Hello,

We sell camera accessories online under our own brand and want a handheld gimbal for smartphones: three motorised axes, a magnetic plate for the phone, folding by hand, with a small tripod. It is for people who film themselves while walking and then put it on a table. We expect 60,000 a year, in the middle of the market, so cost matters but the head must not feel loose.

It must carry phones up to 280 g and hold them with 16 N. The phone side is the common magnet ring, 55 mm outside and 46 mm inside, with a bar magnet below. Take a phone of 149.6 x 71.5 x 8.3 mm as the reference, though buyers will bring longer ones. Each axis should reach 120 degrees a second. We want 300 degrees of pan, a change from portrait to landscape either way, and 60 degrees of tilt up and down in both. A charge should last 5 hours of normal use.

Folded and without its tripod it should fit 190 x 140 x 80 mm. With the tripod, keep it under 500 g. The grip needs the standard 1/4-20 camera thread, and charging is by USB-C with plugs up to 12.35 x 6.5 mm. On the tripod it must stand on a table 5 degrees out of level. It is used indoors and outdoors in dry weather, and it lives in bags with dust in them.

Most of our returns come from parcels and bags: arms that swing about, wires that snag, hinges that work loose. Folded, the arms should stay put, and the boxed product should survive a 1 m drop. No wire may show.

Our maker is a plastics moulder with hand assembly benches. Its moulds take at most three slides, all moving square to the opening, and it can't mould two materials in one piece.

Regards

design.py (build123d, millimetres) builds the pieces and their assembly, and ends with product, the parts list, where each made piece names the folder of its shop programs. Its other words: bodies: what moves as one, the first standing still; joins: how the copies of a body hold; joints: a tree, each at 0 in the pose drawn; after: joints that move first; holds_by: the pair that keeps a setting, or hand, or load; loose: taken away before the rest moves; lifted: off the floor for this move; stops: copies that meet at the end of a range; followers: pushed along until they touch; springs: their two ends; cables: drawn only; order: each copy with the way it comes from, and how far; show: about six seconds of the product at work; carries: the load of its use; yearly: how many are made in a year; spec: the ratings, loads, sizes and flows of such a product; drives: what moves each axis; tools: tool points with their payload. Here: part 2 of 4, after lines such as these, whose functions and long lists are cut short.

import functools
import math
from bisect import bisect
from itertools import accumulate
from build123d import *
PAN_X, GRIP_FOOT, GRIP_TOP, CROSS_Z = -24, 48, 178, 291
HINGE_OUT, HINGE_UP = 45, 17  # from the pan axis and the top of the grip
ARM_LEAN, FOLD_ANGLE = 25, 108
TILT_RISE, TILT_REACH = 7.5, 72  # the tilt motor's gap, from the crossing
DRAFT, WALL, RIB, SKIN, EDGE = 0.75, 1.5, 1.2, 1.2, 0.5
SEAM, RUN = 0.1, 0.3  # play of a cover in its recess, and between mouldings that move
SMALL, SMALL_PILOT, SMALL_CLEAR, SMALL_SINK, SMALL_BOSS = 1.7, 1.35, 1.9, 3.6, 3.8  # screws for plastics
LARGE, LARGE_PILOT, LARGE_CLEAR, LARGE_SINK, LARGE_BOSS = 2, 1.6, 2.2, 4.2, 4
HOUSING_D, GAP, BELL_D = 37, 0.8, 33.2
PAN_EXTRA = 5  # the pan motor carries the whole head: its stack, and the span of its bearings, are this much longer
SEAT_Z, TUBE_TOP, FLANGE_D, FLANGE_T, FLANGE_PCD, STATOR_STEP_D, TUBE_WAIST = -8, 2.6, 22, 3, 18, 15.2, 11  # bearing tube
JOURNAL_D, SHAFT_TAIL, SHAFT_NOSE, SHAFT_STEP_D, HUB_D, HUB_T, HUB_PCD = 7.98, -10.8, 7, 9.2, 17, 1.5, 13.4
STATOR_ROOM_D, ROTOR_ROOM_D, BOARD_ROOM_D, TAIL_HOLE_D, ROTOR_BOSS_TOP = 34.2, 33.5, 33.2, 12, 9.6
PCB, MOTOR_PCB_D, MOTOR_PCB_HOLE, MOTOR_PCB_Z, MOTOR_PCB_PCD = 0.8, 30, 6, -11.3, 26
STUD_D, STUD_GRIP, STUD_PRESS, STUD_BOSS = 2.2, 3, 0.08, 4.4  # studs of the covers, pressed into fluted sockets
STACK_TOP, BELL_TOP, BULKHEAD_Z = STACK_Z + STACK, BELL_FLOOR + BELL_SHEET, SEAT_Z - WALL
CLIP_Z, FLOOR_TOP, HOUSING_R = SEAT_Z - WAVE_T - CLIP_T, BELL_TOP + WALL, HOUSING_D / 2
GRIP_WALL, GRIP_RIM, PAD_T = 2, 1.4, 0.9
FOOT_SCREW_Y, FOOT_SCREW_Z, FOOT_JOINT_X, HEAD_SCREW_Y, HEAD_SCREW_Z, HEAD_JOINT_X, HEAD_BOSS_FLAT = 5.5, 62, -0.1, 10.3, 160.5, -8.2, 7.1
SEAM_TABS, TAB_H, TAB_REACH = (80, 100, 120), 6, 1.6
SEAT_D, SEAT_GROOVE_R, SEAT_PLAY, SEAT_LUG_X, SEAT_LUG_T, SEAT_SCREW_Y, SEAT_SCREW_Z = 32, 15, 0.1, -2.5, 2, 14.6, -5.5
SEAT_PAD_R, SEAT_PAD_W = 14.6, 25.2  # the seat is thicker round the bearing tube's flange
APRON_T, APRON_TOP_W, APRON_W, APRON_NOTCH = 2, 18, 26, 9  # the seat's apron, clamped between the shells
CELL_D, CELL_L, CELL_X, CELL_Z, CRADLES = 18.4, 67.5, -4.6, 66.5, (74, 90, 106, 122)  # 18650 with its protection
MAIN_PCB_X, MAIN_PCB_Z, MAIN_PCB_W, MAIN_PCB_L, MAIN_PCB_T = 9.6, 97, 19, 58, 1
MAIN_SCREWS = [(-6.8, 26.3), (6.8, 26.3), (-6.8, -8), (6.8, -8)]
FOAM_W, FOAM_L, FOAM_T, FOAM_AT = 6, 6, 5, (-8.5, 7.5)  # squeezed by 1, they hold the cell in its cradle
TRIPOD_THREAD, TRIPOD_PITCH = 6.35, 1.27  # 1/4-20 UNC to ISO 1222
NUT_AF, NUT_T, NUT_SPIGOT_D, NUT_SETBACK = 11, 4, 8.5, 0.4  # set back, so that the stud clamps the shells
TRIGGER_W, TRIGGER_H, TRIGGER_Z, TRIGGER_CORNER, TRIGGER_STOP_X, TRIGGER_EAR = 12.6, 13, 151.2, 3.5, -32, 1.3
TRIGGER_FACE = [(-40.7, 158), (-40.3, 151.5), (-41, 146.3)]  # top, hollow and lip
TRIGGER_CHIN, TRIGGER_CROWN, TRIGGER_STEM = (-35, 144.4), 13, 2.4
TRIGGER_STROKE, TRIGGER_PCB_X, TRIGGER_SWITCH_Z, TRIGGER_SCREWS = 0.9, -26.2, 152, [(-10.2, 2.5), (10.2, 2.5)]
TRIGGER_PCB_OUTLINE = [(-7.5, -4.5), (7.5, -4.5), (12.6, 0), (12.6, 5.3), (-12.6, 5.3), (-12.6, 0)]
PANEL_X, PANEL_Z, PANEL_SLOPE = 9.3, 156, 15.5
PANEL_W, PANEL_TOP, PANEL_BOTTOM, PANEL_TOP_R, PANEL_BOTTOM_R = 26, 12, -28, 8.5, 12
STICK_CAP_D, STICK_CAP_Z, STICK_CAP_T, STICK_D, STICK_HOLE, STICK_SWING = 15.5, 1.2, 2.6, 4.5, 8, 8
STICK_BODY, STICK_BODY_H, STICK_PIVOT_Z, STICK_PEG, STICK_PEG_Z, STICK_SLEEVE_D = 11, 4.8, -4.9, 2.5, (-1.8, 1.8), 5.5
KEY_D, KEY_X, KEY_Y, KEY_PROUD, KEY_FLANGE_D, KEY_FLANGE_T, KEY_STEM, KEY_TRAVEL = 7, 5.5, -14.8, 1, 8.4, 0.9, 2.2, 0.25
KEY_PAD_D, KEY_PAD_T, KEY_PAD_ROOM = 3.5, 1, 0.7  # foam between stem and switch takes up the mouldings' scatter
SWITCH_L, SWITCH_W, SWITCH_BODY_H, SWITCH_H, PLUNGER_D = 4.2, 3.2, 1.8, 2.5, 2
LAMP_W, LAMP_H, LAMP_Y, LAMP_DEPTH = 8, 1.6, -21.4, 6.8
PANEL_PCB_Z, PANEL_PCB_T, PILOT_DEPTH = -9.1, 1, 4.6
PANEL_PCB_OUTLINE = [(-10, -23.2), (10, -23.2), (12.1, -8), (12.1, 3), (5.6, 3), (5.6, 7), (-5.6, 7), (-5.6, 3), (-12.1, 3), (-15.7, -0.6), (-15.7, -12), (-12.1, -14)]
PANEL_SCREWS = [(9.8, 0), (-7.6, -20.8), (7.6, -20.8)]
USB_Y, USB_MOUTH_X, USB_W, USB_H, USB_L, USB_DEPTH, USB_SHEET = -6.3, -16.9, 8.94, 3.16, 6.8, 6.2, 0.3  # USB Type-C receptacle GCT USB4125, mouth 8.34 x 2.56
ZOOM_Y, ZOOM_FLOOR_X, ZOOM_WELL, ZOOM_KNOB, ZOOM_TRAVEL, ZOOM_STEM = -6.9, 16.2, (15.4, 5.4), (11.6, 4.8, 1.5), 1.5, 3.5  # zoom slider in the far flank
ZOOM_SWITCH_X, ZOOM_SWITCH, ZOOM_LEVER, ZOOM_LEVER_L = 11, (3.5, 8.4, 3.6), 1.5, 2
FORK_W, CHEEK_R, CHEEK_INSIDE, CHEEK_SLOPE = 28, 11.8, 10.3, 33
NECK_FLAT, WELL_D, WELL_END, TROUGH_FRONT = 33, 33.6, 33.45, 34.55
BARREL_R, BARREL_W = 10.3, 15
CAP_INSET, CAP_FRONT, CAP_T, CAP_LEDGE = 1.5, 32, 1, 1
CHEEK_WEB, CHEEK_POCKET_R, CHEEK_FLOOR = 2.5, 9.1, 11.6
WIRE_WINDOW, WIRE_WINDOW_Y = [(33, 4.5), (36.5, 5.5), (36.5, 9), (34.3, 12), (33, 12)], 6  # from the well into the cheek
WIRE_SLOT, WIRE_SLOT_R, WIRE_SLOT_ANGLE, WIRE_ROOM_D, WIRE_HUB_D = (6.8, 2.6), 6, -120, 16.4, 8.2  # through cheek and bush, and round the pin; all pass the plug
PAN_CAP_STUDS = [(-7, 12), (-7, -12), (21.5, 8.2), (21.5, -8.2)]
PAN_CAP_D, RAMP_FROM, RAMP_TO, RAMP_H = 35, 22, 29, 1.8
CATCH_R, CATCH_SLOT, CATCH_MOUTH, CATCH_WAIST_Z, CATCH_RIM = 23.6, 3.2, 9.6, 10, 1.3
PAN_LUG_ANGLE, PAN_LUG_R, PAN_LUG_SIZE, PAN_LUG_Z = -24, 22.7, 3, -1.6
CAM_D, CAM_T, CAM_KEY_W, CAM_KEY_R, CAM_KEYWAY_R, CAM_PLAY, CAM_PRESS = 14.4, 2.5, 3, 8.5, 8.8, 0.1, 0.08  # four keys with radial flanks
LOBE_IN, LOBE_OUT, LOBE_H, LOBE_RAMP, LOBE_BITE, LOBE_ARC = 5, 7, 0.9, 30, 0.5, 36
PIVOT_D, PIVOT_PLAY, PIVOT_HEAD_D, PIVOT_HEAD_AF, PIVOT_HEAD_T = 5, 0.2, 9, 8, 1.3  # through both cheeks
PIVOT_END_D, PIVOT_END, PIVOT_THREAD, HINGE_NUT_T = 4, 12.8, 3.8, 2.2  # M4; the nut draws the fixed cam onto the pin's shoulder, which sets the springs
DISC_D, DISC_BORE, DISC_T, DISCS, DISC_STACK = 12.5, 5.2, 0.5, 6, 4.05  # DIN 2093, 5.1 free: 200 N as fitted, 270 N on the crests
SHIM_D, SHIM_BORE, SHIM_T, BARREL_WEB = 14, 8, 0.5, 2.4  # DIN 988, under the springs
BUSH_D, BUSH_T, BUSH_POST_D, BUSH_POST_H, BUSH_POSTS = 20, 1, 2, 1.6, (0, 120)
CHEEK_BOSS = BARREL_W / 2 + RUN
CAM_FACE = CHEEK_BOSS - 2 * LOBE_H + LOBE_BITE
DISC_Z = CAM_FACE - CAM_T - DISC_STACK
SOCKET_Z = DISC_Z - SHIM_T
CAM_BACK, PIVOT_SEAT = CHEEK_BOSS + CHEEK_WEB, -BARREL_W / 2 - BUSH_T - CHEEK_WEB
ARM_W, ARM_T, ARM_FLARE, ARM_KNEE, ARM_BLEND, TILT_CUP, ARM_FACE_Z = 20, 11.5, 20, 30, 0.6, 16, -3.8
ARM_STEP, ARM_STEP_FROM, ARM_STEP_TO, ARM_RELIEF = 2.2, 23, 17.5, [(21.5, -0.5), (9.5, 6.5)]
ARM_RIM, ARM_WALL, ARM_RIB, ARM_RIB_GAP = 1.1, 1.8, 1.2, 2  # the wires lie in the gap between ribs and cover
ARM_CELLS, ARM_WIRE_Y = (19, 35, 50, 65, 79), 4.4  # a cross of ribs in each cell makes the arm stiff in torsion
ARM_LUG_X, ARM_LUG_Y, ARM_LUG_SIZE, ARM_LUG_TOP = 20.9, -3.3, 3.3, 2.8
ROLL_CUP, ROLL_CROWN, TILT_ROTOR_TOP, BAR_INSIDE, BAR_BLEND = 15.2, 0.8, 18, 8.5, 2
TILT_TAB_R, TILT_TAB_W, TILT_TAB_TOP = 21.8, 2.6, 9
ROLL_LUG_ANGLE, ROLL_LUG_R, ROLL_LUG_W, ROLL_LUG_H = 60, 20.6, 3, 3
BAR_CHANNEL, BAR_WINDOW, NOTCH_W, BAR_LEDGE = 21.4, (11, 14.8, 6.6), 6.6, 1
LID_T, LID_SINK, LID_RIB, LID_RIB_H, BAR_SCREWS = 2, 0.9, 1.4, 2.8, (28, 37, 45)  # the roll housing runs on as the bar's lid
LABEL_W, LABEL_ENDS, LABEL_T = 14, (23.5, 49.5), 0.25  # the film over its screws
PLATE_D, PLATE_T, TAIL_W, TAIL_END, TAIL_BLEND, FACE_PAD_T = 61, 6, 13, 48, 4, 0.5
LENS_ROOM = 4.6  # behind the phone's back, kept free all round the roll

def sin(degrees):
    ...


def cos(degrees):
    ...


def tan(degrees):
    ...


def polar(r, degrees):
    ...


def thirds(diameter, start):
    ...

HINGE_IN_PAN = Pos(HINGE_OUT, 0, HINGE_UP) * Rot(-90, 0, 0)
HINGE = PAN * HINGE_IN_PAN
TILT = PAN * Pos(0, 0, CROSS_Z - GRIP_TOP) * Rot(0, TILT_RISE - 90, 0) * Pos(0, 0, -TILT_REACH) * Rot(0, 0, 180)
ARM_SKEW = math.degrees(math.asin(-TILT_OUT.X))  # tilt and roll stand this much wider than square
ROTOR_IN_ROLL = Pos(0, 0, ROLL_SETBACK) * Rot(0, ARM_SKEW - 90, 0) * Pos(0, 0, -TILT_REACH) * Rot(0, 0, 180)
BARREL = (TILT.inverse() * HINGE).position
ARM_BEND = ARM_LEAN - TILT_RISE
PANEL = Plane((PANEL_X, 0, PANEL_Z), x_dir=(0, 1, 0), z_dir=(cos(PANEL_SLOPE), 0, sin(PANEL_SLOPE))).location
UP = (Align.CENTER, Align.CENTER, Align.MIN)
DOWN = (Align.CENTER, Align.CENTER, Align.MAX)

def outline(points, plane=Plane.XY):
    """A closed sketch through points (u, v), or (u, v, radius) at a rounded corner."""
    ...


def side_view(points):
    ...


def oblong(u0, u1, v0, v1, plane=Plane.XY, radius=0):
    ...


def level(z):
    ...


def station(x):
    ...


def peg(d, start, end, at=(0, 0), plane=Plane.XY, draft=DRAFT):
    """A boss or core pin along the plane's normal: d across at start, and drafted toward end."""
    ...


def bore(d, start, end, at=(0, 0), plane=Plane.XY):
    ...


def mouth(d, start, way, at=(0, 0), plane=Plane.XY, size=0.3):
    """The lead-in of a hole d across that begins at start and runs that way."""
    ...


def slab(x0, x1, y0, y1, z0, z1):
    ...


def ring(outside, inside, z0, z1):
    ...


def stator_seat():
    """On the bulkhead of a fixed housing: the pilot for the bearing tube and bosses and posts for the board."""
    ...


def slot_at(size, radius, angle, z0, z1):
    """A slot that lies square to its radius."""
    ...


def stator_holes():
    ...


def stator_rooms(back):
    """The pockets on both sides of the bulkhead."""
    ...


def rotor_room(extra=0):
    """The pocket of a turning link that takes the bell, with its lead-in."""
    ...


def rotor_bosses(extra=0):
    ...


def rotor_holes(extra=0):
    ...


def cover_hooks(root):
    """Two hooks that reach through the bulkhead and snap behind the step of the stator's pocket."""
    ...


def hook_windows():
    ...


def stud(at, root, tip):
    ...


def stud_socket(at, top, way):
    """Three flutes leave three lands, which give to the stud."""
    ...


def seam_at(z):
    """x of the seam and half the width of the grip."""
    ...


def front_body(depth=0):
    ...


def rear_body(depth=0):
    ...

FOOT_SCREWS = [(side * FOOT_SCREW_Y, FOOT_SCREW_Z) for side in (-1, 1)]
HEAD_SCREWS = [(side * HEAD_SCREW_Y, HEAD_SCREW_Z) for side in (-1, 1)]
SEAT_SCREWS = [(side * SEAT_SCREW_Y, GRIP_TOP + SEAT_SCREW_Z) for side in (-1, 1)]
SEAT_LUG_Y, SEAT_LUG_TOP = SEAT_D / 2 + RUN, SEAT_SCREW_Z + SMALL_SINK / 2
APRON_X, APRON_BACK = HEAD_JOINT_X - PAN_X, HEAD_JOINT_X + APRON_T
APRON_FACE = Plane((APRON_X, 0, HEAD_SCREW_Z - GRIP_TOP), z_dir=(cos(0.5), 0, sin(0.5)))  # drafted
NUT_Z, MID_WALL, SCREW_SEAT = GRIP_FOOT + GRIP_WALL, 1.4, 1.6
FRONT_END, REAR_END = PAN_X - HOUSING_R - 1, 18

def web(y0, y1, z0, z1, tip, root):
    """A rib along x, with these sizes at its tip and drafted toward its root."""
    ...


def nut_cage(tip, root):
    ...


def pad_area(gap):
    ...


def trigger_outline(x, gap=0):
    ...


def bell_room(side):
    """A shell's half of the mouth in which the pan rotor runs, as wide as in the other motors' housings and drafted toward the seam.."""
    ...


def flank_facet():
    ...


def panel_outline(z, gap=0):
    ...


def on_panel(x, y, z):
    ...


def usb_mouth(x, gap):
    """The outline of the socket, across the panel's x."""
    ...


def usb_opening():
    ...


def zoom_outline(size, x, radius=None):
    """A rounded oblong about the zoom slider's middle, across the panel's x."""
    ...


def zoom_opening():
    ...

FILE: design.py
def rear_moulding():
    """The rear shell as it leaves the mould."""
    board_front = PANEL_PCB_Z + PANEL_PCB_T
    with BuildPart() as shell:
        add(rear_body())
        add([flank_facet(), flank_facet().mirror(Plane.XZ)], mode=Mode.SUBTRACT)
        add(rear_body(GRIP_WALL), mode=Mode.SUBTRACT)
        with BuildPart():  # ribs and bosses
            for x, y in PANEL_SCREWS:
                tip = on_panel(x, y, board_front)
                add(peg(SMALL_BOSS + RUN, tip.X - 1, REAR_END, (tip.Y, tip.Z + 0.3), Plane.YZ, -DRAFT))
            split(bisect_by=Plane(PANEL).offset(board_front), keep=Keep.TOP)
            for at in HEAD_SCREWS:
                add(peg(LARGE_SINK + 2 * RIB - 0.2, APRON_BACK, REAR_END, at, Plane.YZ, -DRAFT))
            add(web(0, HEAD_BOSS_FLAT, HEAD_SCREW_Z - 3, HEAD_SCREW_Z + 3, REAR_END, APRON_BACK - 1), mode=Mode.SUBTRACT)  # lets the joystick past
            for at in FOOT_SCREWS:
                add(peg(LARGE_BOSS, FOOT_JOINT_X, REAR_END, at, Plane.YZ, -DRAFT))
            for x, y in MAIN_SCREWS:
                add(peg(SMALL_BOSS, MAIN_PCB_X, REAR_END, (x, MAIN_PCB_Z + y), Plane.YZ, -DRAFT))
            add(nut_cage(2 * RUN, REAR_END))
            for z in SEAM_TABS:
                x, half = seam_at(z - TAB_H / 2)
                for side in (-1, 1):
                    add(web(*sorted((side * (half - GRIP_WALL - 1.3), side * half)), z - TAB_H / 2, z + TAB_H / 2, x + 2 * SEAM, REAR_END))
            add(rear_body(MID_WALL), mode=Mode.INTERSECT)
        for z in SEAM_TABS:  # tabs that keep the seam flush
            x, half = seam_at(z - TAB_H / 2)
            for side in (-1, 1):
                add(slab(x - TAB_REACH, x + 1, side * (half - GRIP_WALL - 1.2), side * (half - GRIP_WALL - 0.15), z - TAB_H / 2 + SEAM, z + TAB_H / 2 - SEAM))
        with BuildPart(mode=Mode.SUBTRACT):
            extrude(PANEL * panel_outline(-SKIN, SEAM), 3, taper=-PANEL_SLOPE - 1)
            for x, y, d in ((0, 0, STICK_HOLE + 1), (-KEY_X, KEY_Y, KEY_FLANGE_D + 0.9), (KEY_X, KEY_Y, KEY_FLANGE_D + 0.9)):
                at = on_panel(x, y, -SKIN - 0.6)
                add(bore(d, at.X - 2.5, at.X + 3, (at.Y, at.Z), Plane.YZ))
            low, high = on_panel(0, LAMP_Y - 2.4, -SKIN - 0.6), on_panel(0, KEY_Y, -SKIN - 0.6)
            extrude(oblong(-KEY_X, KEY_X, low.Z, high.Z, station(high.X - 2), 1), 7)
            add([usb_opening(), PANEL * zoom_opening(), bell_room(1)])
            tab = PANEL * oblong(USB_MOUTH_X + 1.1, -PANEL_W / 2, USB_Y - 7.2, USB_Y + 7.2, level(board_front + 2 * SEAM))
            extrude(tab, REAR_END, dir=(-1, -tan(DRAFT), 0))  # lets the socket and its board in
            add(bore(NUT_SPIGOT_D + SEAM, GRIP_FOOT - 1, NUT_Z + 0.5))
            for at in HEAD_SCREWS:
                add([peg(LARGE_SINK, APRON_BACK + SCREW_SEAT, REAR_END, at, Plane.YZ, -DRAFT), bore(LARGE_CLEAR, APRON_BACK - 1, APRON_BACK + 2, at, Plane.YZ)])
            for at in FOOT_SCREWS:
                add(peg(LARGE_PILOT + SEAM, FOOT_JOINT_X, FOOT_JOINT_X + 7.5, at, Plane.YZ))
            for x, y in MAIN_SCREWS:
                add(peg(SMALL_PILOT + SEAM / 2, MAIN_PCB_X, MAIN_PCB_X + PILOT_DEPTH, (x, MAIN_PCB_Z + y), Plane.YZ))
    return shell.part


def make_rear_shell():
    with BuildPart() as shell:
        add(rear_moulding())
        add([PANEL * bore(SMALL_PILOT, PANEL_PCB_Z, PANEL_PCB_Z + PANEL_PCB_T + PILOT_DEPTH, at) for at in PANEL_SCREWS], mode=Mode.SUBTRACT)  # drilled, as they lie aslant
    return shell.part


def make_grip_pad():
    with BuildPart() as pad:
        add(front_body())
        add(pad_area(-SEAM), mode=Mode.INTERSECT)
        add(front_body(PAD_T), mode=Mode.SUBTRACT)
    return pad.part


def apron_outline():
    low, half, notch = HEAD_SCREW_Z - GRIP_TOP - LARGE_BOSS / 2 - 0.8, APRON_W / 2, APRON_NOTCH / 2
    side = [(notch, BULKHEAD_Z - EDGE, 1), (notch + RUN, low, 1), (half, low, 1), (half, low + 5, 2), (APRON_TOP_W / 2, BULKHEAD_Z), (APRON_TOP_W / 2, SEAT_Z)]
    return outline([*side, *((-y, *rest) for y, *rest in side[::-1])], station(APRON_X + APRON_T))


def lug_holes(reach):
    return [bore(SMALL_CLEAR, SEAT_LUG_X + SEAT_LUG_T, SEAT_LUG_X - reach, (y, z - GRIP_TOP), Plane.YZ) for y, z in SEAT_SCREWS]


def make_motor_seat():
    """Two screws hold its lugs to the front shell, and the two head screws clamp its apron between the shells.."""
    with BuildPart() as seat:
        with BuildSketch(level(BULKHEAD_Z)):
            Circle(SEAT_D / 2)
            add(oblong(0, APRON_X + APRON_T, -APRON_TOP_W / 2, APRON_TOP_W / 2))
            add(oblong(SEAT_LUG_X, SEAT_LUG_X + SEAT_LUG_T, -SEAT_LUG_Y, SEAT_LUG_Y))
        extrude(amount=WALL)
        with BuildSketch(level(SEAT_Z)):
            Circle(SEAT_PAD_R)
            Rectangle(SEAT_D, SEAT_PAD_W, mode=Mode.INTERSECT)
            Circle(FLANGE_D / 2 + RIB / 2, mode=Mode.SUBTRACT)
        extrude(amount=RIB)
        with BuildPart():
            extrude(apron_outline(), -APRON_T - EDGE)
            split(bisect_by=APRON_FACE, keep=Keep.TOP)
            add([bore(LARGE_CLEAR, 0, HOUSING_D, (y, z - GRIP_TOP), Plane.YZ) for y, z in HEAD_SCREWS], mode=Mode.SUBTRACT)
        for side in (-1, 1):
            lug = oblong(SEAT_LUG_X, SEAT_LUG_X + SEAT_LUG_T, *sorted((side * (SEAT_SCREW_Y - SMALL_SINK / 2), side * SEAT_LUG_Y)), level(SEAT_Z))
            extrude(lug, SEAT_LUG_TOP - SEAT_Z)
        add(stator_seat())
        add(ring(FLANGE_D + SEAM + 2 * RIB, FLANGE_D + 2 * RUN, BULKHEAD_Z - RIB, BULKHEAD_Z))  # a rib under the pilot carries the moment past the leads' slot
        add([*stator_holes(), *lug_holes(1)], mode=Mode.SUBTRACT)
    return seat.part


def make_tripod_nut():
    with BuildPart() as nut:
        with BuildSketch(level(GRIP_WALL)):
            RegularPolygon(NUT_AF / 2, 6, major_radius=False)
        extrude(amount=NUT_T)
        revolve(side_view([(0, NUT_SETBACK), (NUT_SPIGOT_D / 2 - RUN, NUT_SETBACK), (NUT_SPIGOT_D / 2, NUT_SETBACK + RUN), (NUT_SPIGOT_D / 2, GRIP_WALL), (0, GRIP_WALL)]), Axis.Z)
        add(bore(TRIPOD_THREAD, 0, GRIP_WALL + NUT_T), mode=Mode.SUBTRACT)
    return nut.part


def make_cell():
    with BuildPart() as cell:
        Cylinder(CELL_D / 2, CELL_L, align=UP)
        fillet(cell.edges().filter_by(GeomType.CIRCLE), EDGE)
    return cell.part


def make_foam_pad():
    with BuildPart() as pad:
        extrude(oblong(-FOAM_W / 2, FOAM_W / 2, -FOAM_L / 2, FOAM_L / 2, radius=1), FOAM_T)
    return pad.part


def flat_board(corners, holes, thickness):
    with BuildPart() as board:
        with BuildSketch():
            add(outline([(*corner, 1) for corner in corners]))
            with Locations(*holes):
                Circle(SMALL_CLEAR / 2, mode=Mode.SUBTRACT)
        extrude(amount=thickness)
    return board.part


MAIN_PCB_OUTLINE = [(x * MAIN_PCB_W / 2, y * MAIN_PCB_L / 2) for x, y in ((-1, -1), (1, -1), (1, 1), (-1, 1))]


def make_main_board():
    return flat_board(MAIN_PCB_OUTLINE, MAIN_SCREWS, MAIN_PCB_T)


def make_panel_board():
    return flat_board(PANEL_PCB_OUTLINE, PANEL_SCREWS, PANEL_PCB_T)


def make_trigger_board():
    return flat_board(TRIGGER_PCB_OUTLINE, TRIGGER_SCREWS, PCB)


def make_usb_socket():
    with BuildPart() as socket:
        extrude(usb_mouth(USB_MOUTH_X, 0), USB_L)
        extrude(usb_mouth(USB_MOUTH_X, -USB_SHEET), USB_DEPTH, mode=Mode.SUBTRACT)
        with Locations((USB_MOUTH_X + USB_DEPTH, USB_Y, PANEL_PCB_Z - USB_H / 2)):
            Box(USB_DEPTH - 1.15, 6.69, 0.7, align=(Align.MAX, Align.CENTER, Align.CENTER))  # the tongue
    return socket.part


def make_switch():
    with BuildPart() as switch:
        Box(SWITCH_L, SWITCH_W, SWITCH_BODY_H, align=UP)
        add(bore(PLUNGER_D + SEAM, SWITCH_BODY_H - 1, SWITCH_BODY_H), mode=Mode.SUBTRACT)
    return switch.part


def make_switch_plunger():
    with BuildPart() as plunger:
        add(bore(PLUNGER_D, SWITCH_BODY_H - 1 + KEY_TRAVEL, SWITCH_H))
    return plunger.part


def make_zoom_switch():
    depth, length, height = ZOOM_SWITCH
    with BuildPart() as switch:
        extrude(zoom_outline((length, height), ZOOM_SWITCH_X, 0), -depth)
        extrude(zoom_outline((ZOOM_LEVER + 2 * ZOOM_TRAVEL, ZOOM_LEVER + SEAM), ZOOM_SWITCH_X, 0), -ZOOM_LEVER_L, mode=Mode.SUBTRACT)
    return switch.part


def make_zoom_lever():
    with BuildPart() as lever:
        extrude(zoom_outline((ZOOM_LEVER, ZOOM_LEVER), ZOOM_SWITCH_X + ZOOM_LEVER_L, 0), SEAM / 2 - 2 * ZOOM_LEVER_L)
    return lever.part


def make_zoom_knob():
    length, width, thickness = ZOOM_KNOB
    under, top, z = ZOOM_FLOOR_X + 2 * SEAM, ZOOM_FLOOR_X + 2 * SEAM + thickness, PANEL_PCB_Z - ZOOM_SWITCH[2] / 2
    with BuildPart() as knob:
        extrude(zoom_outline((length, width), under), thickness, taper=5)
        for y in (-1.4, 0, 1.4):  # ridges for the thumb
            extrude(Pos(0, y, 0) * zoom_outline((0.9, width - 0.8), top, 0), EDGE, taper=20)
        extrude(zoom_outline((ZOOM_STEM, ZOOM_STEM), under, EDGE), ZOOM_SWITCH_X + 2 * SEAM - under, taper=0.5)
        with BuildSketch(station(ZOOM_SWITCH_X + ZOOM_LEVER_L)):  # square socket with four crush ribs
            with Locations((ZOOM_Y, z)):
                Rectangle(ZOOM_LEVER + SEAM, ZOOM_LEVER + SEAM)
                with PolarLocations(ZOOM_LEVER / 2 - SEAM / 2 + EDGE, 4):
                    Circle(EDGE, mode=Mode.SUBTRACT)
        extrude(amount=-ZOOM_LEVER_L, mode=Mode.SUBTRACT)
    return knob.part


def make_joystick():
    with BuildPart() as joystick:
        extrude(oblong(-STICK_BODY / 2, STICK_BODY / 2, -STICK_BODY / 2, STICK_BODY / 2, level(PANEL_PCB_Z + PANEL_PCB_T), 1), STICK_BODY_H)
        with Locations((0, 0, STICK_PIVOT_Z)):
            Sphere(STICK_D / 2 + 0.45, mode=Mode.SUBTRACT)
        add(bore(STICK_D + 0.6, STICK_PIVOT_Z, 0), mode=Mode.SUBTRACT)
    return joystick.part


def make_joystick_stick():
    with BuildPart() as stick:
        with Locations((0, 0, STICK_PIVOT_Z)):
            Sphere(STICK_D / 2 + 0.4)
        add(bore(STICK_D, STICK_PIVOT_Z, STICK_PEG_Z[0]))
        add(slab(-STICK_PEG / 2, STICK_PEG / 2, -STICK_PEG / 2, STICK_PEG / 2, *STICK_PEG_Z))
    return stick.part


def make_joystick_cap():
    r, top = STICK_CAP_D / 2, STICK_CAP_Z + STICK_CAP_T
    with BuildPart() as cap:
        revolve(side_view([(0, STICK_CAP_Z), (r, STICK_CAP_Z), (r - SEAM, top, 1), (r - 2, top, 3), (r / 3, top - RUN, 8), (0, top - RUN)]), Axis.Z)
        add(peg(STICK_SLEEVE_D, STICK_CAP_Z, STICK_PEG_Z[0] + 2 * SEAM))
        with BuildSketch(level(STICK_PEG_Z[1])):  # square socket with four crush ribs
            Rectangle(STICK_PEG + SEAM, STICK_PEG + SEAM)
            with PolarLocations(STICK_PEG / 2 - SEAM / 2 + EDGE, 4):
                Circle(EDGE, mode=Mode.SUBTRACT)
        extrude(amount=STICK_PEG_Z[0] - STICK_PEG_Z[1], mode=Mode.SUBTRACT)
    return cap.part


def lamp_outline(z, gap):
    with BuildSketch(level(z)) as sketch:
        with Locations((0, LAMP_Y)):
            SlotOverall(LAMP_W + 2 * gap, LAMP_H + 2 * gap)
    return sketch.sketch.face()


def make_control_panel():
    with BuildPart() as panel:
        extrude(panel_outline(-SKIN), SKIN)
        chamfer(panel.edges().group_by(Axis.Z)[-1], RUN)
        with BuildSketch():
            Circle(STICK_HOLE / 2)
            with Locations((-KEY_X, KEY_Y), (KEY_X, KEY_Y)):
                Circle(KEY_D / 2 + 0.2)
            add(lamp_outline(0, SEAM / 2))
        extrude(amount=-SKIN, mode=Mode.SUBTRACT)
    return panel.part


def make_key():
    r, flange, stem, under, foot = KEY_D / 2, KEY_FLANGE_D / 2, KEY_STEM / 2, -SKIN - KEY_FLANGE_T, PANEL_PCB_Z + PANEL_PCB_T + SWITCH_H + KEY_PAD_ROOM
    with BuildPart() as key:
        revolve(side_view([(0, KEY_PROUD), (r - 0.03, KEY_PROUD, EDGE), (r, -SKIN), (flange, -SKIN), (flange, under), (r - 1, under), (r - 1.05, KEY_PROUD - SKIN),
                           (stem + SEAM, KEY_PROUD - SKIN), (stem, foot), (0, foot)]), Axis.Z)
    return key.part


def make_key_pad():
    with BuildPart() as pad:
        Cylinder(KEY_PAD_D / 2, KEY_PAD_T, align=DOWN)
    return pad.part


def make_light_guide():
    with BuildPart() as guide:
        extrude(lamp_outline(-SKIN, 0), SKIN)
        extrude(lamp_outline(-SKIN, 0.8), -1)
        extrude(lamp_outline(-SKIN - 1, 0), SKIN + 1 - LAMP_DEPTH, taper=1)
    return guide.part


def make_trigger():
    back, switch = TRIGGER_STOP_X + 1, TRIGGER_PCB_X - PCB - SWITCH_H - KEY_PAD_ROOM
    top, hollow, lip = TRIGGER_FACE
    half = TRIGGER_W / 2
    with BuildPart() as trigger:
        extrude(trigger_outline(back), -12, taper=DRAFT)
        with BuildSketch(Plane.XZ):
            with BuildLine():
                ThreePointArc(top, hollow, lip)
                Polyline(lip, TRIGGER_CHIN, (back + 1, TRIGGER_CHIN[1]), (back + 1, top[1]), top)
            make_face()
        extrude(amount=TRIGGER_W, both=True, mode=Mode.INTERSECT)
        add(bore(2 * TRIGGER_CROWN, lip[1] - TRIGGER_H, top[1] + 1, (lip[0] + TRIGGER_CROWN - 0.05, 0)), mode=Mode.INTERSECT)
        extrude(oblong(-half - TRIGGER_EAR, half + TRIGGER_EAR, TRIGGER_SWITCH_Z - 2.5, TRIGGER_SWITCH_Z + 2, station(TRIGGER_STOP_X), EDGE), 1)
        extrude(oblong(-half + 1.3, half - 1.3, lip[1] + 1.3, TRIGGER_Z + TRIGGER_H / 2 - 1.3, station(back), TRIGGER_CORNER - 1.3), hollow[0] + WALL - back, taper=DRAFT, mode=Mode.SUBTRACT)
        for side in (-1, 1):  # posts that meet the board beside its screws, and spare the switch a hard squeeze
            add(web(*sorted((side * (half - 0.8), side * (half + 0.9))), TRIGGER_SWITCH_Z - 1.5, TRIGGER_SWITCH_Z + 1.5, TRIGGER_PCB_X - PCB - TRIGGER_STROKE, back))
        add(peg(TRIGGER_STEM, hollow[0] + 1, switch, (0, TRIGGER_SWITCH_Z), Plane.YZ))
    return trigger.part


# ---- Pan housing and fold hinge ----
def cheek_outline(inset=0):
    """The fork from the side, about the plane y = 0."""
    centre, r, low, high = Vector(HINGE_OUT, HINGE_UP), CHEEK_R - inset, GAP + inset, HINGE_UP - inset
    rise = math.degrees(math.atan2(HINGE_UP - GAP, HINGE_OUT - NECK_FLAT) - math.asin(CHEEK_R / math.hypot(HINGE_UP - GAP, HINGE_OUT - NECK_FLAT)))
    under, over = centre + polar(r, rise - 90), centre + polar(r, 90 + CHEEK_SLOPE)
    knee, foot = (under.X - (under.Y - low) / tan(rise), low), (over.X - (over.Y - high) / tan(CHEEK_SLOPE), high)
    with BuildSketch(Plane.XZ) as sketch:
        with BuildLine():
            Polyline(over, foot, (0, high), (0, low), knee, under)
            ThreePointArc(under, centre + (r, 0), over)
        make_face()
        fillet(sketch.vertices().sort_by_distance((*knee, 0))[0], 2 * CHEEK_R - inset)
        fillet(sketch.vertices().sort_by_distance((*foot, 0))[0], CHEEK_R / 2 + inset)
    return sketch.sketch.face()


def cap_outline(gap, y):
    """The teardrop of a hinge cap, grown by gap, in the plane at y."""
    with BuildSketch() as sketch:
        add(Plane.XZ.to_local_coords(cheek_outline(CAP_INSET - gap)))
        split(bisect_by=station(CAP_FRONT - gap), keep=Keep.TOP)
        fillet(sketch.vertices().group_by(Axis.X)[0], max(1 + gap, RUN))
    return Plane.XZ.offset(-y) * sketch.sketch.face()


def hexagon(across_flats, z, turn=0, corner=0.8):
    with BuildSketch(level(z)) as sketch:
        RegularPolygon(across_flats / 2, 6, major_radius=False, rotation=turn)
        fillet(sketch.vertices(), corner)
    return sketch.sketch.face()


def drafted_slot(x0, x1, half, z0, z1):
    """A slot along x that opens upward."""
    return Solid.extrude_taper(oblong(x0, x1, -half, half, level(z0)), (0, 0, z1 - z0), -DRAFT)


def catch_outline(rim, top):
    half, wide, low = CATCH_SLOT / 2 + rim, CATCH_MOUTH / 2 + 1.1 * rim, GAP + CATCH_RIM + 0.2 - rim
    waist = CATCH_WAIST_Z - 0.2 * rim
    wide += (top - HINGE_UP) * (wide - half) / (HINGE_UP - waist)
    return outline([(-half, low, 0.4 + rim), (half, low, 0.4 + rim), (half, waist, 2), (wide, top), (-wide, top), (-half, waist, 2)], station(-CATCH_R))


def cam_outline(gap, z, reach=CAM_KEY_R):
    """A cam with its four keys, or their ways, grown by gap."""
    with BuildSketch(level(z)) as sketch:
        Circle(CAM_D / 2 + gap)
        for turn in (TILT_RISE, TILT_RISE + 90):
            RectangleRounded(2 * (reach + gap), CAM_KEY_W + 2 * gap, EDGE + gap, rotation=turn)
    return sketch.sketch.face()


def cam_seat():
    """Shim, springs and sliding cam pass through it."""
    return HINGE_IN_PAN * Solid.extrude(cam_outline(SEAM, BARREL_W / 2, CAM_KEYWAY_R), (0, 0, CHEEK_WEB + 1))


def bush_holes():
    return [bore(PIVOT_D + PIVOT_PLAY, PIVOT_SEAT - 1, -BARREL_W / 2), slot_at(WIRE_SLOT, WIRE_SLOT_R, WIRE_SLOT_ANGLE, PIVOT_SEAT - 1, -BARREL_W / 2)]


def bush_seat():
    posts = [bore(BUSH_POST_D + SEAM, PIVOT_SEAT - 1, -BARREL_W / 2, polar(WIRE_SLOT_R, angle)) for angle in BUSH_POSTS]
    return [HINGE_IN_PAN * hole for hole in (*bush_holes(), *posts)]


def fork_gap():
    """Between the cheeks' bosses: room for the barrel, and on one side for the bush."""
    low, high, lean = -BARREL_W / 2 - BUSH_T, CHEEK_BOSS + SEAM / 2, (HINGE_UP - GAP) * tan(DRAFT)
    return Pos(0, (low + high) / 2) * drafted_slot(TROUGH_FRONT + 2 * SEAM, 2 * HINGE_OUT, (high - low) / 2 - lean, GAP, HINGE_UP + CHEEK_R + 1)


def wire_window():
    floor = outline([(*corner, EDGE) for corner in WIRE_WINDOW], Plane.XZ.offset(WIRE_WINDOW_Y))
    return Solid.extrude_taper(floor, (0, WIRE_WINDOW_Y + CAP_T - FORK_W / 2, 0), -DRAFT)


def make_pan_housing():
    top, side = HINGE_UP + CHEEK_R + 1, FORK_W / 2
    with BuildPart() as housing:
        extrude(cheek_outline(), side, both=True)
        chamfer([edge for face in housing.faces().filter_by(Axis.Y) for edge in face.edges() if edge.center().X > 1], EDGE)
        add(drafted_slot(0, 2 * HINGE_OUT, CHEEK_INSIDE, HINGE_UP, top), mode=Mode.SUBTRACT)
        add(HINGE_IN_PAN * bore(2 * (HINGE_OUT - TROUGH_FRONT - SEAM), -CHEEK_FLOOR, CHEEK_FLOOR))
        with BuildPart():
            catch = catch_outline(CATCH_RIM, HINGE_UP - RUN)
            extrude(catch, CATCH_R - HOUSING_R + WALL, taper=-DRAFT)
            extrude(catch_outline(0, HINGE_UP + 1), CATCH_R - HOUSING_R + 2, taper=DRAFT, mode=Mode.SUBTRACT)
        revolve(side_view([(0, GAP), (HOUSING_R - RUN, GAP, RUN), (HOUSING_R, HINGE_UP, EDGE), (0, HINGE_UP)]), Axis.Z)
        with Locations(Rot(0, 0, PAN_LUG_ANGLE)):  # meets the lug on the grip
            add(slab(PAN_LUG_R - PAN_LUG_SIZE / 2, PAN_LUG_R + PAN_LUG_SIZE / 2, -PAN_LUG_SIZE / 2, PAN_LUG_SIZE / 2, PAN_LUG_Z, GAP + 1))
        with BuildPart(mode=Mode.SUBTRACT):  # trough for the barrel
            extrude(cheek_outline(CHEEK_R - BARREL_R - RUN), side, both=True)
            add(slab(0, HINGE_OUT + BARREL_R + RUN + SEAM, -side, side, HINGE_UP, top))
            add(fork_gap(), mode=Mode.INTERSECT)
        with BuildPart(mode=Mode.SUBTRACT):  # well for the wires, under the cap
            extrude(oblong(0, WELL_END, SEAM * 2 - CHEEK_INSIDE, CHEEK_INSIDE - SEAM * 2, level(HINGE_UP), EDGE), GAP + WALL + RUN - HINGE_UP, taper=DRAFT)
            add(peg(HOUSING_D, GAP, FLOOR_TOP + PAN_EXTRA), mode=Mode.SUBTRACT)
            add(peg(WELL_D, HINGE_UP, FLOOR_TOP + PAN_EXTRA))
            add([peg(STUD_BOSS, HINGE_UP - SKIN, GAP, at, draft=-DRAFT) for at in PAN_CAP_STUDS], mode=Mode.SUBTRACT)
            extrude(pan_cap_outline(SEAM), SKIN)
            add(drafted_slot(WELL_END - 1, TROUGH_FRONT + 1, CHEEK_BOSS - 2 * SEAM, HINGE_UP - SKIN, top))
        add(rotor_room(PAN_EXTRA), mode=Mode.SUBTRACT)
        add(rotor_bosses(PAN_EXTRA))
        add([*rotor_holes(PAN_EXTRA), *(stud_socket(at, HINGE_UP - SKIN, -1) for at in PAN_CAP_STUDS)], mode=Mode.SUBTRACT)
        with BuildPart(mode=Mode.SUBTRACT):  # pockets in the cheeks
            for way, floor in ((-1, PIVOT_SEAT), (1, CAM_BACK)):
                extrude(cap_outline(SEAM, way * side), CAP_T, dir=(0, -way, 0))
                extrude(cap_outline(-CAP_LEDGE, way * side), side - CHEEK_FLOOR, dir=(0, -way, 0))
                add(HINGE_IN_PAN * bore(2 * CHEEK_POCKET_R, way * side, floor))
            add([cam_seat(), *bush_seat(), wire_window()])
    return housing.part


def pan_cap_outline(gap):
    half = CHEEK_INSIDE - SEAM + gap
    with BuildSketch(level(HINGE_UP - SKIN)) as sketch:
        Circle(PAN_CAP_D / 2 - SEAM + gap)
        add(oblong(0, TROUGH_FRONT - 2.5 * SEAM + gap, -half, half))
    return sketch.sketch.face()


def make_pan_cap():
    with BuildPart() as cap:
        extrude(pan_cap_outline(0), SKIN + RAMP_H)
        crest, over = HINGE_UP + RAMP_H - 0.01, HINGE_UP + 2 * RAMP_H
        extrude(side_view([(-HOUSING_R, HINGE_UP), (RAMP_FROM, HINGE_UP, 5), (RAMP_TO, crest, 2), (TROUGH_FRONT - 3 * RUN, crest), (TROUGH_FRONT, HINGE_UP - RUN), (TROUGH_FRONT, over), (-HOUSING_R, over)]),
                HOUSING_R, both=True, mode=Mode.SUBTRACT)
        extrude(oblong(RAMP_FROM + 3, WELL_END - 1, WALL - CHEEK_INSIDE, CHEEK_INSIDE - WALL, level(HINGE_UP - SKIN), 1), WALL - RUN, taper=10, mode=Mode.SUBTRACT)
        add([stud(at, HINGE_UP - SKIN, HINGE_UP - SKIN - STUD_GRIP) for at in PAN_CAP_STUDS])
    return cap.part


def make_hinge_cap():
    with BuildPart() as cap:
        extrude(Plane.XZ.to_local_coords(cap_outline(0, 0)), CAP_T, dir=(0, 0, 1))
    return cap.part


def lobes(start, arc, z, way):
    """Two lobes on a cam's face; at half the depth to which the cams bite, their flanks are radial, at start and start + arc."""
    middle, run = z + way * (LOBE_H - LOBE_BITE / 2), 20
    with BuildPart() as lobe:
        revolve(Rot(0, 0, start - run) * oblong(LOBE_IN, LOBE_OUT, *sorted((z, z + way * LOBE_H)), Plane.XZ), Axis.Z, arc + 2 * run)
        for angle, out in ((start, -90), (start + arc, 90)):
            split(bisect_by=Plane((0, 0, middle), z_dir=(*polar(sin(LOBE_RAMP), angle + out), way * cos(LOBE_RAMP))), keep=Keep.BOTTOM)
    return [lobe.part, Rot(0, 0, 180) * lobe.part]


def make_fixed_cam():
    with BuildPart() as cam:
        extrude(cam_outline(SEAM + CAM_PRESS / 2, CHEEK_BOSS), CHEEK_WEB)
        chamfer(cam.edges().group_by(Axis.Z)[0], RUN)
        add(lobes(-LOBE_ARC / 2, LOBE_ARC, CHEEK_BOSS, -1))
        add(bore(PIVOT_END_D + SEAM, 0, FORK_W), mode=Mode.SUBTRACT)
    return cam.part

def make_sliding_cam():
    with BuildPart() as cam:
        extrude(cam_outline(-CAM_PLAY / 2, CAM_FACE), -CAM_T)
        chamfer(cam.edges().group_by(Axis.Z)[0], RUN)
        add(lobes(LOBE_ARC / 2, FOLD_ANGLE - LOBE_ARC, CAM_FACE, 1))
        add(bore(PIVOT_D + PIVOT_PLAY, 0, FORK_W), mode=Mode.SUBTRACT)
    return cam.part


def make_hinge_pin():
    r, head, end, top = PIVOT_D / 2, PIVOT_HEAD_D / 2, PIVOT_END_D / 2, PIVOT_SEAT - PIVOT_HEAD_T
    with BuildPart() as pin:
        revolve(side_view([(0, top), (head, top, RUN), (head, PIVOT_SEAT, RUN), (r, PIVOT_SEAT), (r, CHEEK_BOSS - SEAM), (r - SEAM, CHEEK_BOSS), (end, CHEEK_BOSS),
                           (end, PIVOT_END - RUN), (end - EDGE, PIVOT_END), (0, PIVOT_END)]), Axis.Z)
        with BuildSketch(level(top)):
            RegularPolygon(PIVOT_HEAD_AF / 2, 6, major_radius=False)
        extrude(amount=FORK_W, mode=Mode.INTERSECT)
    return pin.part


def make_spring_shim():
    return ring(SHIM_D, SHIM_BORE, SOCKET_Z, DISC_Z)


def make_disc_springs():
    pitch, inside, outside = DISC_STACK / DISCS, DISC_BORE / 2, DISC_D / 2
    with BuildPart() as stack:
        for k in range(DISCS):
            z = DISC_Z + k * pitch
            a, b = (inside, outside) if k % 2 else (outside, inside)
            below, above = z - 0.01 * (k > 0), z + pitch
            revolve(side_view([(a, below), (b, above - DISC_T), (b, above), (a, z + DISC_T)]), Axis.Z)
    return stack.part


def make_hinge_nut():
    with BuildPart() as nut:
        with BuildSketch():
            RegularPolygon(3.5, 6, major_radius=False)
            Circle(PIVOT_END_D / 2, mode=Mode.SUBTRACT)
        extrude(amount=HINGE_NUT_T)
    return nut.part


def make_wire_bush():
    """The springs press the barrel's rim onto its face. Its back follows the draft of the cheek, and two posts key it there.."""
    face = -BARREL_W / 2
    with BuildPart() as bush:
        add(bore(BUSH_D, face, face - 2 * BUSH_T))
        add(HINGE_IN_PAN.inverse() * fork_gap(), mode=Mode.INTERSECT)
        add([peg(BUSH_POST_D, face - BUSH_T / 2, face - BUSH_T - BUSH_POST_H, polar(WIRE_SLOT_R, angle)) for angle in BUSH_POSTS])
        add(bush_holes(), mode=Mode.SUBTRACT)
    return bush.part


# ---- Main arm, in the frame of the tilt motor: x toward the hinge ----
def on_arm(along, back):
    """A point from the hinge: up the arm, and toward its back."""
    return (BARREL.X - along * cos(ARM_BEND) + back * sin(ARM_BEND), BARREL.Z - along * sin(ARM_BEND) - back * cos(ARM_BEND))


def knee(z, back, radius):
    return (on_arm((BARREL.Z - z - back * cos(ARM_BEND)) / sin(ARM_BEND), back)[0], z, radius)


def arm_back(depth):
    return [(-HOUSING_D, depth - TILT_CUP), knee(depth - TILT_CUP, ARM_T - depth, ARM_KNEE - depth)]


def arm_face(depth):
    return [on_arm(ARM_STEP_TO, ARM_STEP + depth), on_arm(ARM_STEP_FROM, depth), knee(ARM_FACE_Z - depth, depth, ARM_KNEE), (-HOUSING_D, ARM_FACE_Z - depth)]


def across_arm(points, half=HOUSING_D):
    return Solid.extrude(outline(points, Plane.XZ.offset(half)), (0, 2 * half, 0))


def arm_plan(inset, z, end=None, tongue=None):
    """The arm from behind; its last stretch narrows to the tongue."""
    half, end = ARM_W / 2 - inset, end or BARREL.X + BARREL_R
    with BuildSketch(level(z)) as sketch:
        Circle(HOUSING_R - inset)
        add(oblong(0, end, -half, half))
        fillet([v for v in sketch.vertices() if abs(abs(v.Y) - half) < 0.01 and v.X < HOUSING_R], ARM_FLARE + inset)
        if tongue:
            with Locations((tongue[0], 0)):
                for way in (Align.MIN, Align.MAX):
                    with Locations((0, tongue[1] if way == Align.MIN else -tongue[1])):
                        Rectangle(ARM_W * 2, ARM_W, align=(Align.MIN, way), mode=Mode.SUBTRACT)
    return sketch.sketch.face()


def arm_cover_room(gap, proud):
    """The skin that the cover takes out of the arm's back."""
    with BuildPart() as room:
        add(across_arm([*arm_back(-proud), on_arm(0, ARM_T + proud), on_arm(0, ARM_T - SKIN), *arm_back(SKIN)[::-1]]))
        extrude(arm_plan(ARM_RIM + SEAM - gap, -TILT_CUP - 2, BARREL.X - 2.9 + gap, (BARREL.X - 9 + gap, BARREL_W / 2 - ARM_RIM + gap)), 2 * TILT_CUP, mode=Mode.INTERSECT)
    return room.part


def barrel_window():
    """From the room round the pin into the arm's channel."""
    inner, outer, z = BARREL_WEB - SOCKET_Z, BARREL_W / 2 - WALL + SEAM, BARREL.Z - ARM_T - 4
    lean = ARM_T * tan(DRAFT)
    side = Solid.extrude(outline([(inner, z), (outer, z), (outer - lean, z + ARM_T + 2), (inner + lean, z + ARM_T + 2)], station(0)), (2 * BARREL.X, 0, 0))
    front, back = BARREL.X - BARREL_R + RIB, BARREL.X - 3
    return side & across_arm([(back, z), (back - lean, BARREL.Z - 5.5), (front + 1.5, BARREL.Z - 2.5), (front, BARREL.Z - 4), (front - lean, z)])


def cam_socket():
    """For shim, springs and sliding cam, with the keyways and the bore for the pin."""
    floor = CAM_FACE - CAM_T - LOBE_BITE - RUN
    with BuildPart() as socket:
        add([peg(CAM_D - SEAM, SOCKET_Z, BARREL_W, draft=-0.5), bore(PIVOT_D + PIVOT_PLAY, SOCKET_Z, -BARREL_W / 2)])
        extrude(cam_outline(0, floor, CAM_KEYWAY_R), BARREL_W - floor, taper=-0.5)
    return socket.part


def wire_room():
    """Round the pin, where the wires bend as the arm folds. The hub stands back, so that only the rim bears on the bush.."""
    floor, face, outer, hub = SOCKET_Z - BARREL_WEB, -BARREL_W / 2, WIRE_ROOM_D / 2, WIRE_HUB_D / 2
    with BuildPart() as room:
        revolve(side_view([(hub + SEAM, floor), (outer - SEAM, floor), (outer, face), (outer, face - 1), (0, face - 1), (0, face + RUN), (hub, face + RUN)]), Axis.Z)
    return room.part


def behind_ribs(depth):
    """All that lies less than depth under the arm's back."""
    return across_arm([*arm_back(depth), on_arm(0, ARM_T - depth), (BARREL.X, -2 * TILT_CUP), (-HOUSING_D, -2 * TILT_CUP)])


def under_cover(x):
    """The z of the cover's inside."""
    bend, z, _ = arm_back(SKIN)[1]
    return z + max(x - bend, 0) * tan(ARM_BEND)


def arm_studs():
    """At each crossing of the ribs: the place, and the z of the boss's top."""
    return [(((a + b) / 2, 0), under_cover((a + b + STUD_BOSS) / 2) + 2 * SEAM) for a, b in zip(ARM_CELLS, ARM_CELLS[1:])]


def arm_ribs():
    half = ARM_W / 2 - ARM_WALL / 2
    with BuildPart() as ribs:
        for a, b in zip(ARM_CELLS, ARM_CELLS[1:]):
            for side in (-1, 1):
                with BuildSketch(level(under_cover(a) + ARM_RIB_GAP - 1)):
                    with Locations(((a + b) / 2, 0)):
                        Rectangle(math.hypot(b - a, 2 * half), ARM_RIB - SEAM, rotation=side * math.degrees(math.atan2(2 * half, b - a)))
                extrude(amount=TILT_CUP, taper=-0.5)
        add(behind_ribs(SKIN + ARM_RIB_GAP), mode=Mode.SUBTRACT)
        add([peg(STUD_BOSS, top, top + ARM_T, at, draft=-0.5) for at, top in arm_studs()])
    return ribs.part


def make_main_arm():
    hinge, behind = TILT.inverse() * HINGE, -TILT_CUP - 1
    heel = [on_arm(r * sin(ARM_LEAN), r * cos(ARM_LEAN)) for r in (ARM_T / cos(ARM_LEAN), BARREL_R - 1)]
    with BuildPart() as arm:
        extrude(arm_plan(0, -TILT_CUP), TILT_CUP + BARREL.Z, taper=DRAFT)
        add(across_arm([*arm_back(0), *heel, on_arm(BARREL_R / 2, ARM_STEP), *arm_face(0)]), mode=Mode.INTERSECT)
        face = [f for f in arm.faces() if f.normal_at().Z > 0.5 and f.center().X < on_arm(ARM_STEP_TO, ARM_STEP)[0] + BARREL_R]
        fillet([e for f in face for e in f.edges() if abs(e.center().Y) > ARM_W / 4 or e.center().X < 0], ARM_BLEND)
        add(peg(HOUSING_D - 2 * (TILT_CUP + ARM_FACE_Z - 1) * tan(DRAFT), ARM_FACE_Z - 1, 0))
        with BuildPart(mode=Mode.SUBTRACT):  # room for the bosses of the fork
            add(hinge * bore(2 * (BARREL_R + 2 * RUN), -FORK_W, FORK_W))
            add(across_arm([*(on_arm(*p) for p in ARM_RELIEF), on_arm(0, ARM_RELIEF[1][1]), on_arm(0, ARM_RELIEF[0][1])]))
            add(slab(0, 2 * BARREL.X, -BARREL_W / 2, BARREL_W / 2, behind, 2 * BARREL.Z), mode=Mode.SUBTRACT)
        add(hinge * bore(2 * BARREL_R, -BARREL_W / 2, BARREL_W / 2))
        flank = BARREL.X - BARREL_R  # runs down from the barrel to the arm
        add(across_arm([(flank + SEAM / 2, BARREL.Z + 1), (flank - SEAM, BARREL.Z - 7), (BARREL.X, BARREL.Z - 7), (BARREL.X, BARREL.Z + 1)], BARREL_W / 2))
        half = ARM_LUG_SIZE / 2
        extrude(oblong(ARM_LUG_X - half, ARM_LUG_X + half, ARM_LUG_Y - half, ARM_LUG_Y + half, level(ARM_LUG_TOP), RUN), ARM_FACE_Z - ARM_LUG_TOP - RUN, taper=-DRAFT)
        extrude(oblong(HOUSING_R - 1, ARM_LUG_X, ARM_LUG_Y - half + RUN, ARM_LUG_Y + half - RUN, level(-SEAM)), ARM_FACE_Z, taper=-DRAFT)  # ties the lug to the cup
        add(arm_cover_room(SEAM, 1), mode=Mode.SUBTRACT)
        with BuildPart(mode=Mode.SUBTRACT):  # channel for the wires, with its ribs
            extrude(arm_plan(ARM_WALL - SEAM, behind, BARREL.X - 7.5, (on_arm(ARM_STEP_FROM + 1, 0)[0], BARREL_W / 2 - WALL)), 2 * TILT_CUP, taper=DRAFT)
            add(across_arm([(-HOUSING_D, behind), (BARREL.X, behind), on_arm(0, ARM_STEP + WALL), *arm_face(WALL)]), mode=Mode.INTERSECT)
            add(peg(STATOR_ROOM_D + 2 * WALL, BULKHEAD_Z, 0, draft=-DRAFT), mode=Mode.SUBTRACT)
            add(arm_ribs(), mode=Mode.SUBTRACT)
            add(barrel_window())
        add(stator_rooms(-TILT_CUP)[0], mode=Mode.SUBTRACT)
        add(stator_seat())
        add(stator_holes(), mode=Mode.SUBTRACT)
        add([*hook_windows(), *(stud_socket(at, top, 1) for at, top in arm_studs())], mode=Mode.SUBTRACT)
        add([hinge * cam_socket(), hinge * wire_room()], mode=Mode.SUBTRACT)
    return arm.part


def make_arm_cover():
    with BuildPart() as cover:
        add(arm_cover_room(0, 0))
        add(cover_hooks(SKIN - TILT_CUP))
        add([stud(at, under_cover(at[0]) - SKIN / 2, top + STUD_GRIP) for at, top in arm_studs()])
    return cover.part


# ---- Roll arm, in the frame of the tilt rotor: the cup runs on as a bar ----
LID_HALF = ARM_W / 2 - ARM_RIM - 2 * SEAM
CHANNEL_HALF = LID_HALF - BAR_LEDGE


def bar_end(gap):
    return ROTOR_IN_ROLL.inverse() * peg(HOUSING_D + 2 * gap + 2 * tan(DRAFT), -ROLL_CUP - 1, ROLL_CUP)


def bar_face(depth, z):
    return (BAR_INSIDE + depth + (z - TILT_ROTOR_TOP) * tan(DRAFT), z)


def lid_room(gap, proud):
    """The bar's lid, grown by gap."""
    start, end = BAR_CHANNEL - 0.7 - gap, TILT_REACH - HOUSING_R / 2
    return across_arm([bar_face(-proud, start), bar_face(LID_T, start), bar_face(LID_T, end), bar_face(-proud, end)], LID_HALF + gap)


def on_bar(depth, z):
    """A plane at depth under the bar's face, with its normal toward the phone and its x along the bar."""
    return Plane((bar_face(depth, z)[0], 0, z), x_dir=(sin(DRAFT), 0, cos(DRAFT)), z_dir=(-cos(DRAFT), 0, sin(DRAFT)))


def label_outline(gap):
    start, end = LABEL_ENDS
    return oblong(-gap, end - start + gap, -LABEL_W / 2 - gap, LABEL_W / 2 + gap, radius=2 + gap)


def bar_window():
    start, end, width = BAR_WINDOW
    return Solid.make_loft([oblong(start + inset, end - inset, inset - width / 2, width / 2 - inset, level(z), EDGE).outer_wire() for inset, z in ((0, TILT_ROTOR_TOP - WALL - 1), (SEAM, BAR_CHANNEL + 1))], ruled=True)


def make_roll_arm():
    floor, end = TILT_ROTOR_TOP - WALL, TILT_REACH - 14
    bevel = Plane(ROTOR_IN_ROLL.inverse()).offset(FLOOR_TOP + PLATE_T - LENS_ROOM)
    with BuildPart() as arm:
        revolve(side_view([(0, GAP), (HOUSING_R, GAP, RUN), (HOUSING_R - (end - GAP) * tan(DRAFT), end), (0, end)]), Axis.Z)
        with BuildPart(mode=Mode.SUBTRACT):
            add(slab(-HOUSING_D, HOUSING_D, -HOUSING_D, HOUSING_D, TILT_ROTOR_TOP, TILT_REACH))
            section = [(BAR_INSIDE, -ARM_W / 2 - SEAM, 1), (HOUSING_D, -ARM_W / 2 - SEAM), (HOUSING_D, ARM_W / 2 + SEAM), (BAR_INSIDE, ARM_W / 2 + SEAM, 1)]
            extrude(outline(section, level(TILT_ROTOR_TOP)), TILT_REACH - TILT_ROTOR_TOP, taper=DRAFT, mode=Mode.SUBTRACT)
        cup_top = arm.faces().filter_by(Plane.XY).filter_by_position(Axis.Z, floor, TILT_ROTOR_TOP + SEAM)[0]
        fillet(cup_top.edges().filter_by_position(Axis.X, 0, HOUSING_R), BAR_BLEND)
        fillet(arm.edges().filter_by_position(Axis.Z, floor, TILT_ROTOR_TOP + SEAM).sort_by(Axis.X)[0], ARM_BLEND)
        tab = TILT_TAB_W / 2  # meets the main arm's lug, and lies in the catch when folded
        extrude(oblong(HOUSING_R - 1, TILT_TAB_R, -tab, tab, level(TILT_TAB_TOP), RUN), GAP + RUN - TILT_TAB_TOP, taper=-DRAFT)
        split(bisect_by=bevel, keep=Keep.BOTTOM)  # lets the phone's lenses pass
        add([bar_end(SEAM / 2), lid_room(SEAM, 1)], mode=Mode.SUBTRACT)
        with BuildPart(mode=Mode.SUBTRACT):  # way of the wires, with bosses for the lid
            extrude(oblong(-CHANNEL_HALF, CHANNEL_HALF, BAR_CHANNEL, TILT_REACH, station(BAR_INSIDE), 1), HOUSING_R, taper=DRAFT)
            add(peg(HOUSING_D - 2 * WALL, GAP, TILT_REACH), mode=Mode.INTERSECT)
            add([peg(SMALL_BOSS + RUN, -LID_T, -HOUSING_R, plane=on_bar(0, z), draft=-2 * DRAFT) for z in BAR_SCREWS], mode=Mode.SUBTRACT)
        add([bore(SMALL_PILOT, BAR_INSIDE, bar_face(LID_T + PILOT_DEPTH + 0.8, z)[0], (0, z), Plane.YZ) for z in BAR_SCREWS], mode=Mode.SUBTRACT)
        with BuildPart(mode=Mode.SUBTRACT):  # hollow of the cup, with bosses and ribs that carry the bell
            add([peg(ROTOR_ROOM_D + 2 * SEAM, 0, floor), mouth(ROTOR_ROOM_D + SEAM, GAP, 1)])
            split(bisect_by=bevel.offset(-RIB), keep=Keep.BOTTOM)
            for angle in (60, 120, 180, 240, 300):
                start = HUB_PCD / 2 if angle % 120 else FLANGE_D / 2
                extrude(Rot(0, 0, angle) * oblong(start, HOUSING_R, -0.5, 0.5, level(BELL_TOP)), floor, taper=-DRAFT, mode=Mode.SUBTRACT)
            add([peg(SMALL_BOSS, BELL_TOP, TILT_ROTOR_TOP, at, draft=-DRAFT) for at in thirds(HUB_PCD, 60)], mode=Mode.SUBTRACT)
            add(bar_window())
        add([bore(SMALL_PILOT, BELL_TOP - 1, BELL_TOP + 5, at) for at in thirds(HUB_PCD, 60)], mode=Mode.SUBTRACT)
    return arm.part


def make_bar_cover():
    """A self-adhesive film over the lid's screws."""
    with BuildPart() as cover:
        extrude(label_outline(0), LABEL_T)
    return cover.part


# ---- Roll housing, in the frame of the roll motor: x toward the tilt motor ----
def on_lid(depth, z):
    return ROTOR_IN_ROLL * on_bar(depth, z).location


def roll_cover_outline(gap):
    with BuildSketch(level(SKIN - ROLL_CUP)) as sketch:
        Circle(HOUSING_R - ARM_RIM - SEAM + gap)
        add(oblong(0, HOUSING_R - RUN + 10 * gap, -NOTCH_W / 2 - 0.7 - gap, NOTCH_W / 2 + 0.7 + gap, radius=EDGE))
    return sketch.sketch.face()


def make_roll_housing():
    with BuildPart() as housing:
        add(peg(HOUSING_D, -ROLL_CUP, 0))
        fillet(housing.edges().group_by(Axis.Z)[0], EDGE)
        fillet(housing.edges().group_by(Axis.Z)[-1], RUN)
        with BuildPart():  # ribbed lid that is screwed into the bar and closes it to a box; one mould can't draw both cups
            start, end = BAR_CHANNEL + EDGE, TILT_REACH - HOUSING_R / 2
            rib = [bar_face(LID_T / 2, start), bar_face(LID_T + 1, start), bar_face(LID_T + LID_RIB_H, BAR_SCREWS[0]), bar_face(LID_T + LID_RIB_H, end), bar_face(LID_T / 2, end)]
            add(ROTOR_IN_ROLL * lid_room(0, 0))
            for side in (-1, 1):
                add(ROTOR_IN_ROLL * Pos(0, side * (CHANNEL_HALF - 1.1 - LID_RIB / 2)) * across_arm(rib, LID_RIB / 2))
            with BuildPart(mode=Mode.SUBTRACT):
                extrude(on_lid(LABEL_T, LABEL_ENDS[0]) * label_outline(SEAM), 1)
                for z in BAR_SCREWS:  # the pins that form these lie along the motor's axis
                    seat, middle = on_lid(LID_SINK, z), on_lid((LID_SINK + LID_T) / 2, z).position
                    add(seat * peg(SMALL_SINK, 0, 1, draft=-ARM_SKEW - 2))
                    with BuildSketch():
                        with Locations((middle.X, 0)):
                            SlotOverall(SMALL_CLEAR + RUN, SMALL_CLEAR)
                    extrude(amount=-HOUSING_D)
        lug = Rot(0, 0, ROLL_LUG_ANGLE) * oblong(HOUSING_R - 1, ROLL_LUG_R, -ROLL_LUG_W / 2, ROLL_LUG_W / 2, level(-RUN), RUN)
        extrude(lug, -ROLL_LUG_H, taper=-DRAFT)  # meets the ring's tab
        add(stator_rooms(-ROLL_CUP), mode=Mode.SUBTRACT)
        extrude(roll_cover_outline(SEAM), -5, mode=Mode.SUBTRACT)
        extrude(oblong(HOUSING_R - 4, HOUSING_R + 1, -NOTCH_W / 2, NOTCH_W / 2, level(-ROLL_CUP)), ROLL_CUP + MOTOR_PCB_Z + 1, taper=DRAFT, mode=Mode.SUBTRACT)  # for the wires
        add(stator_seat())
        add([*stator_holes(), *hook_windows()], mode=Mode.SUBTRACT)
    return housing.part


def make_roll_cover():
    r, ledge = HOUSING_R - ARM_RIM - SEAM, BOARD_ROOM_D / 2 - RUN
    with BuildPart() as cover:
        extrude(roll_cover_outline(0), -SKIN)
        for radius, z, mode in ((r, -ROLL_CUP, Mode.ADD), (ledge, SKIN - ROLL_CUP, Mode.SUBTRACT)):
            with BuildSketch(Plane.XZ):
                with BuildLine():
                    TangentArc((0, z - ROLL_CROWN), (radius, z), tangent=(1, 0))
                    Polyline((radius, z), (0, z), (0, z - ROLL_CROWN))
                make_face()
            revolve(axis=Axis.Z, mode=mode)
        add(cover_hooks(SKIN - ROLL_CUP))
    return cover.part
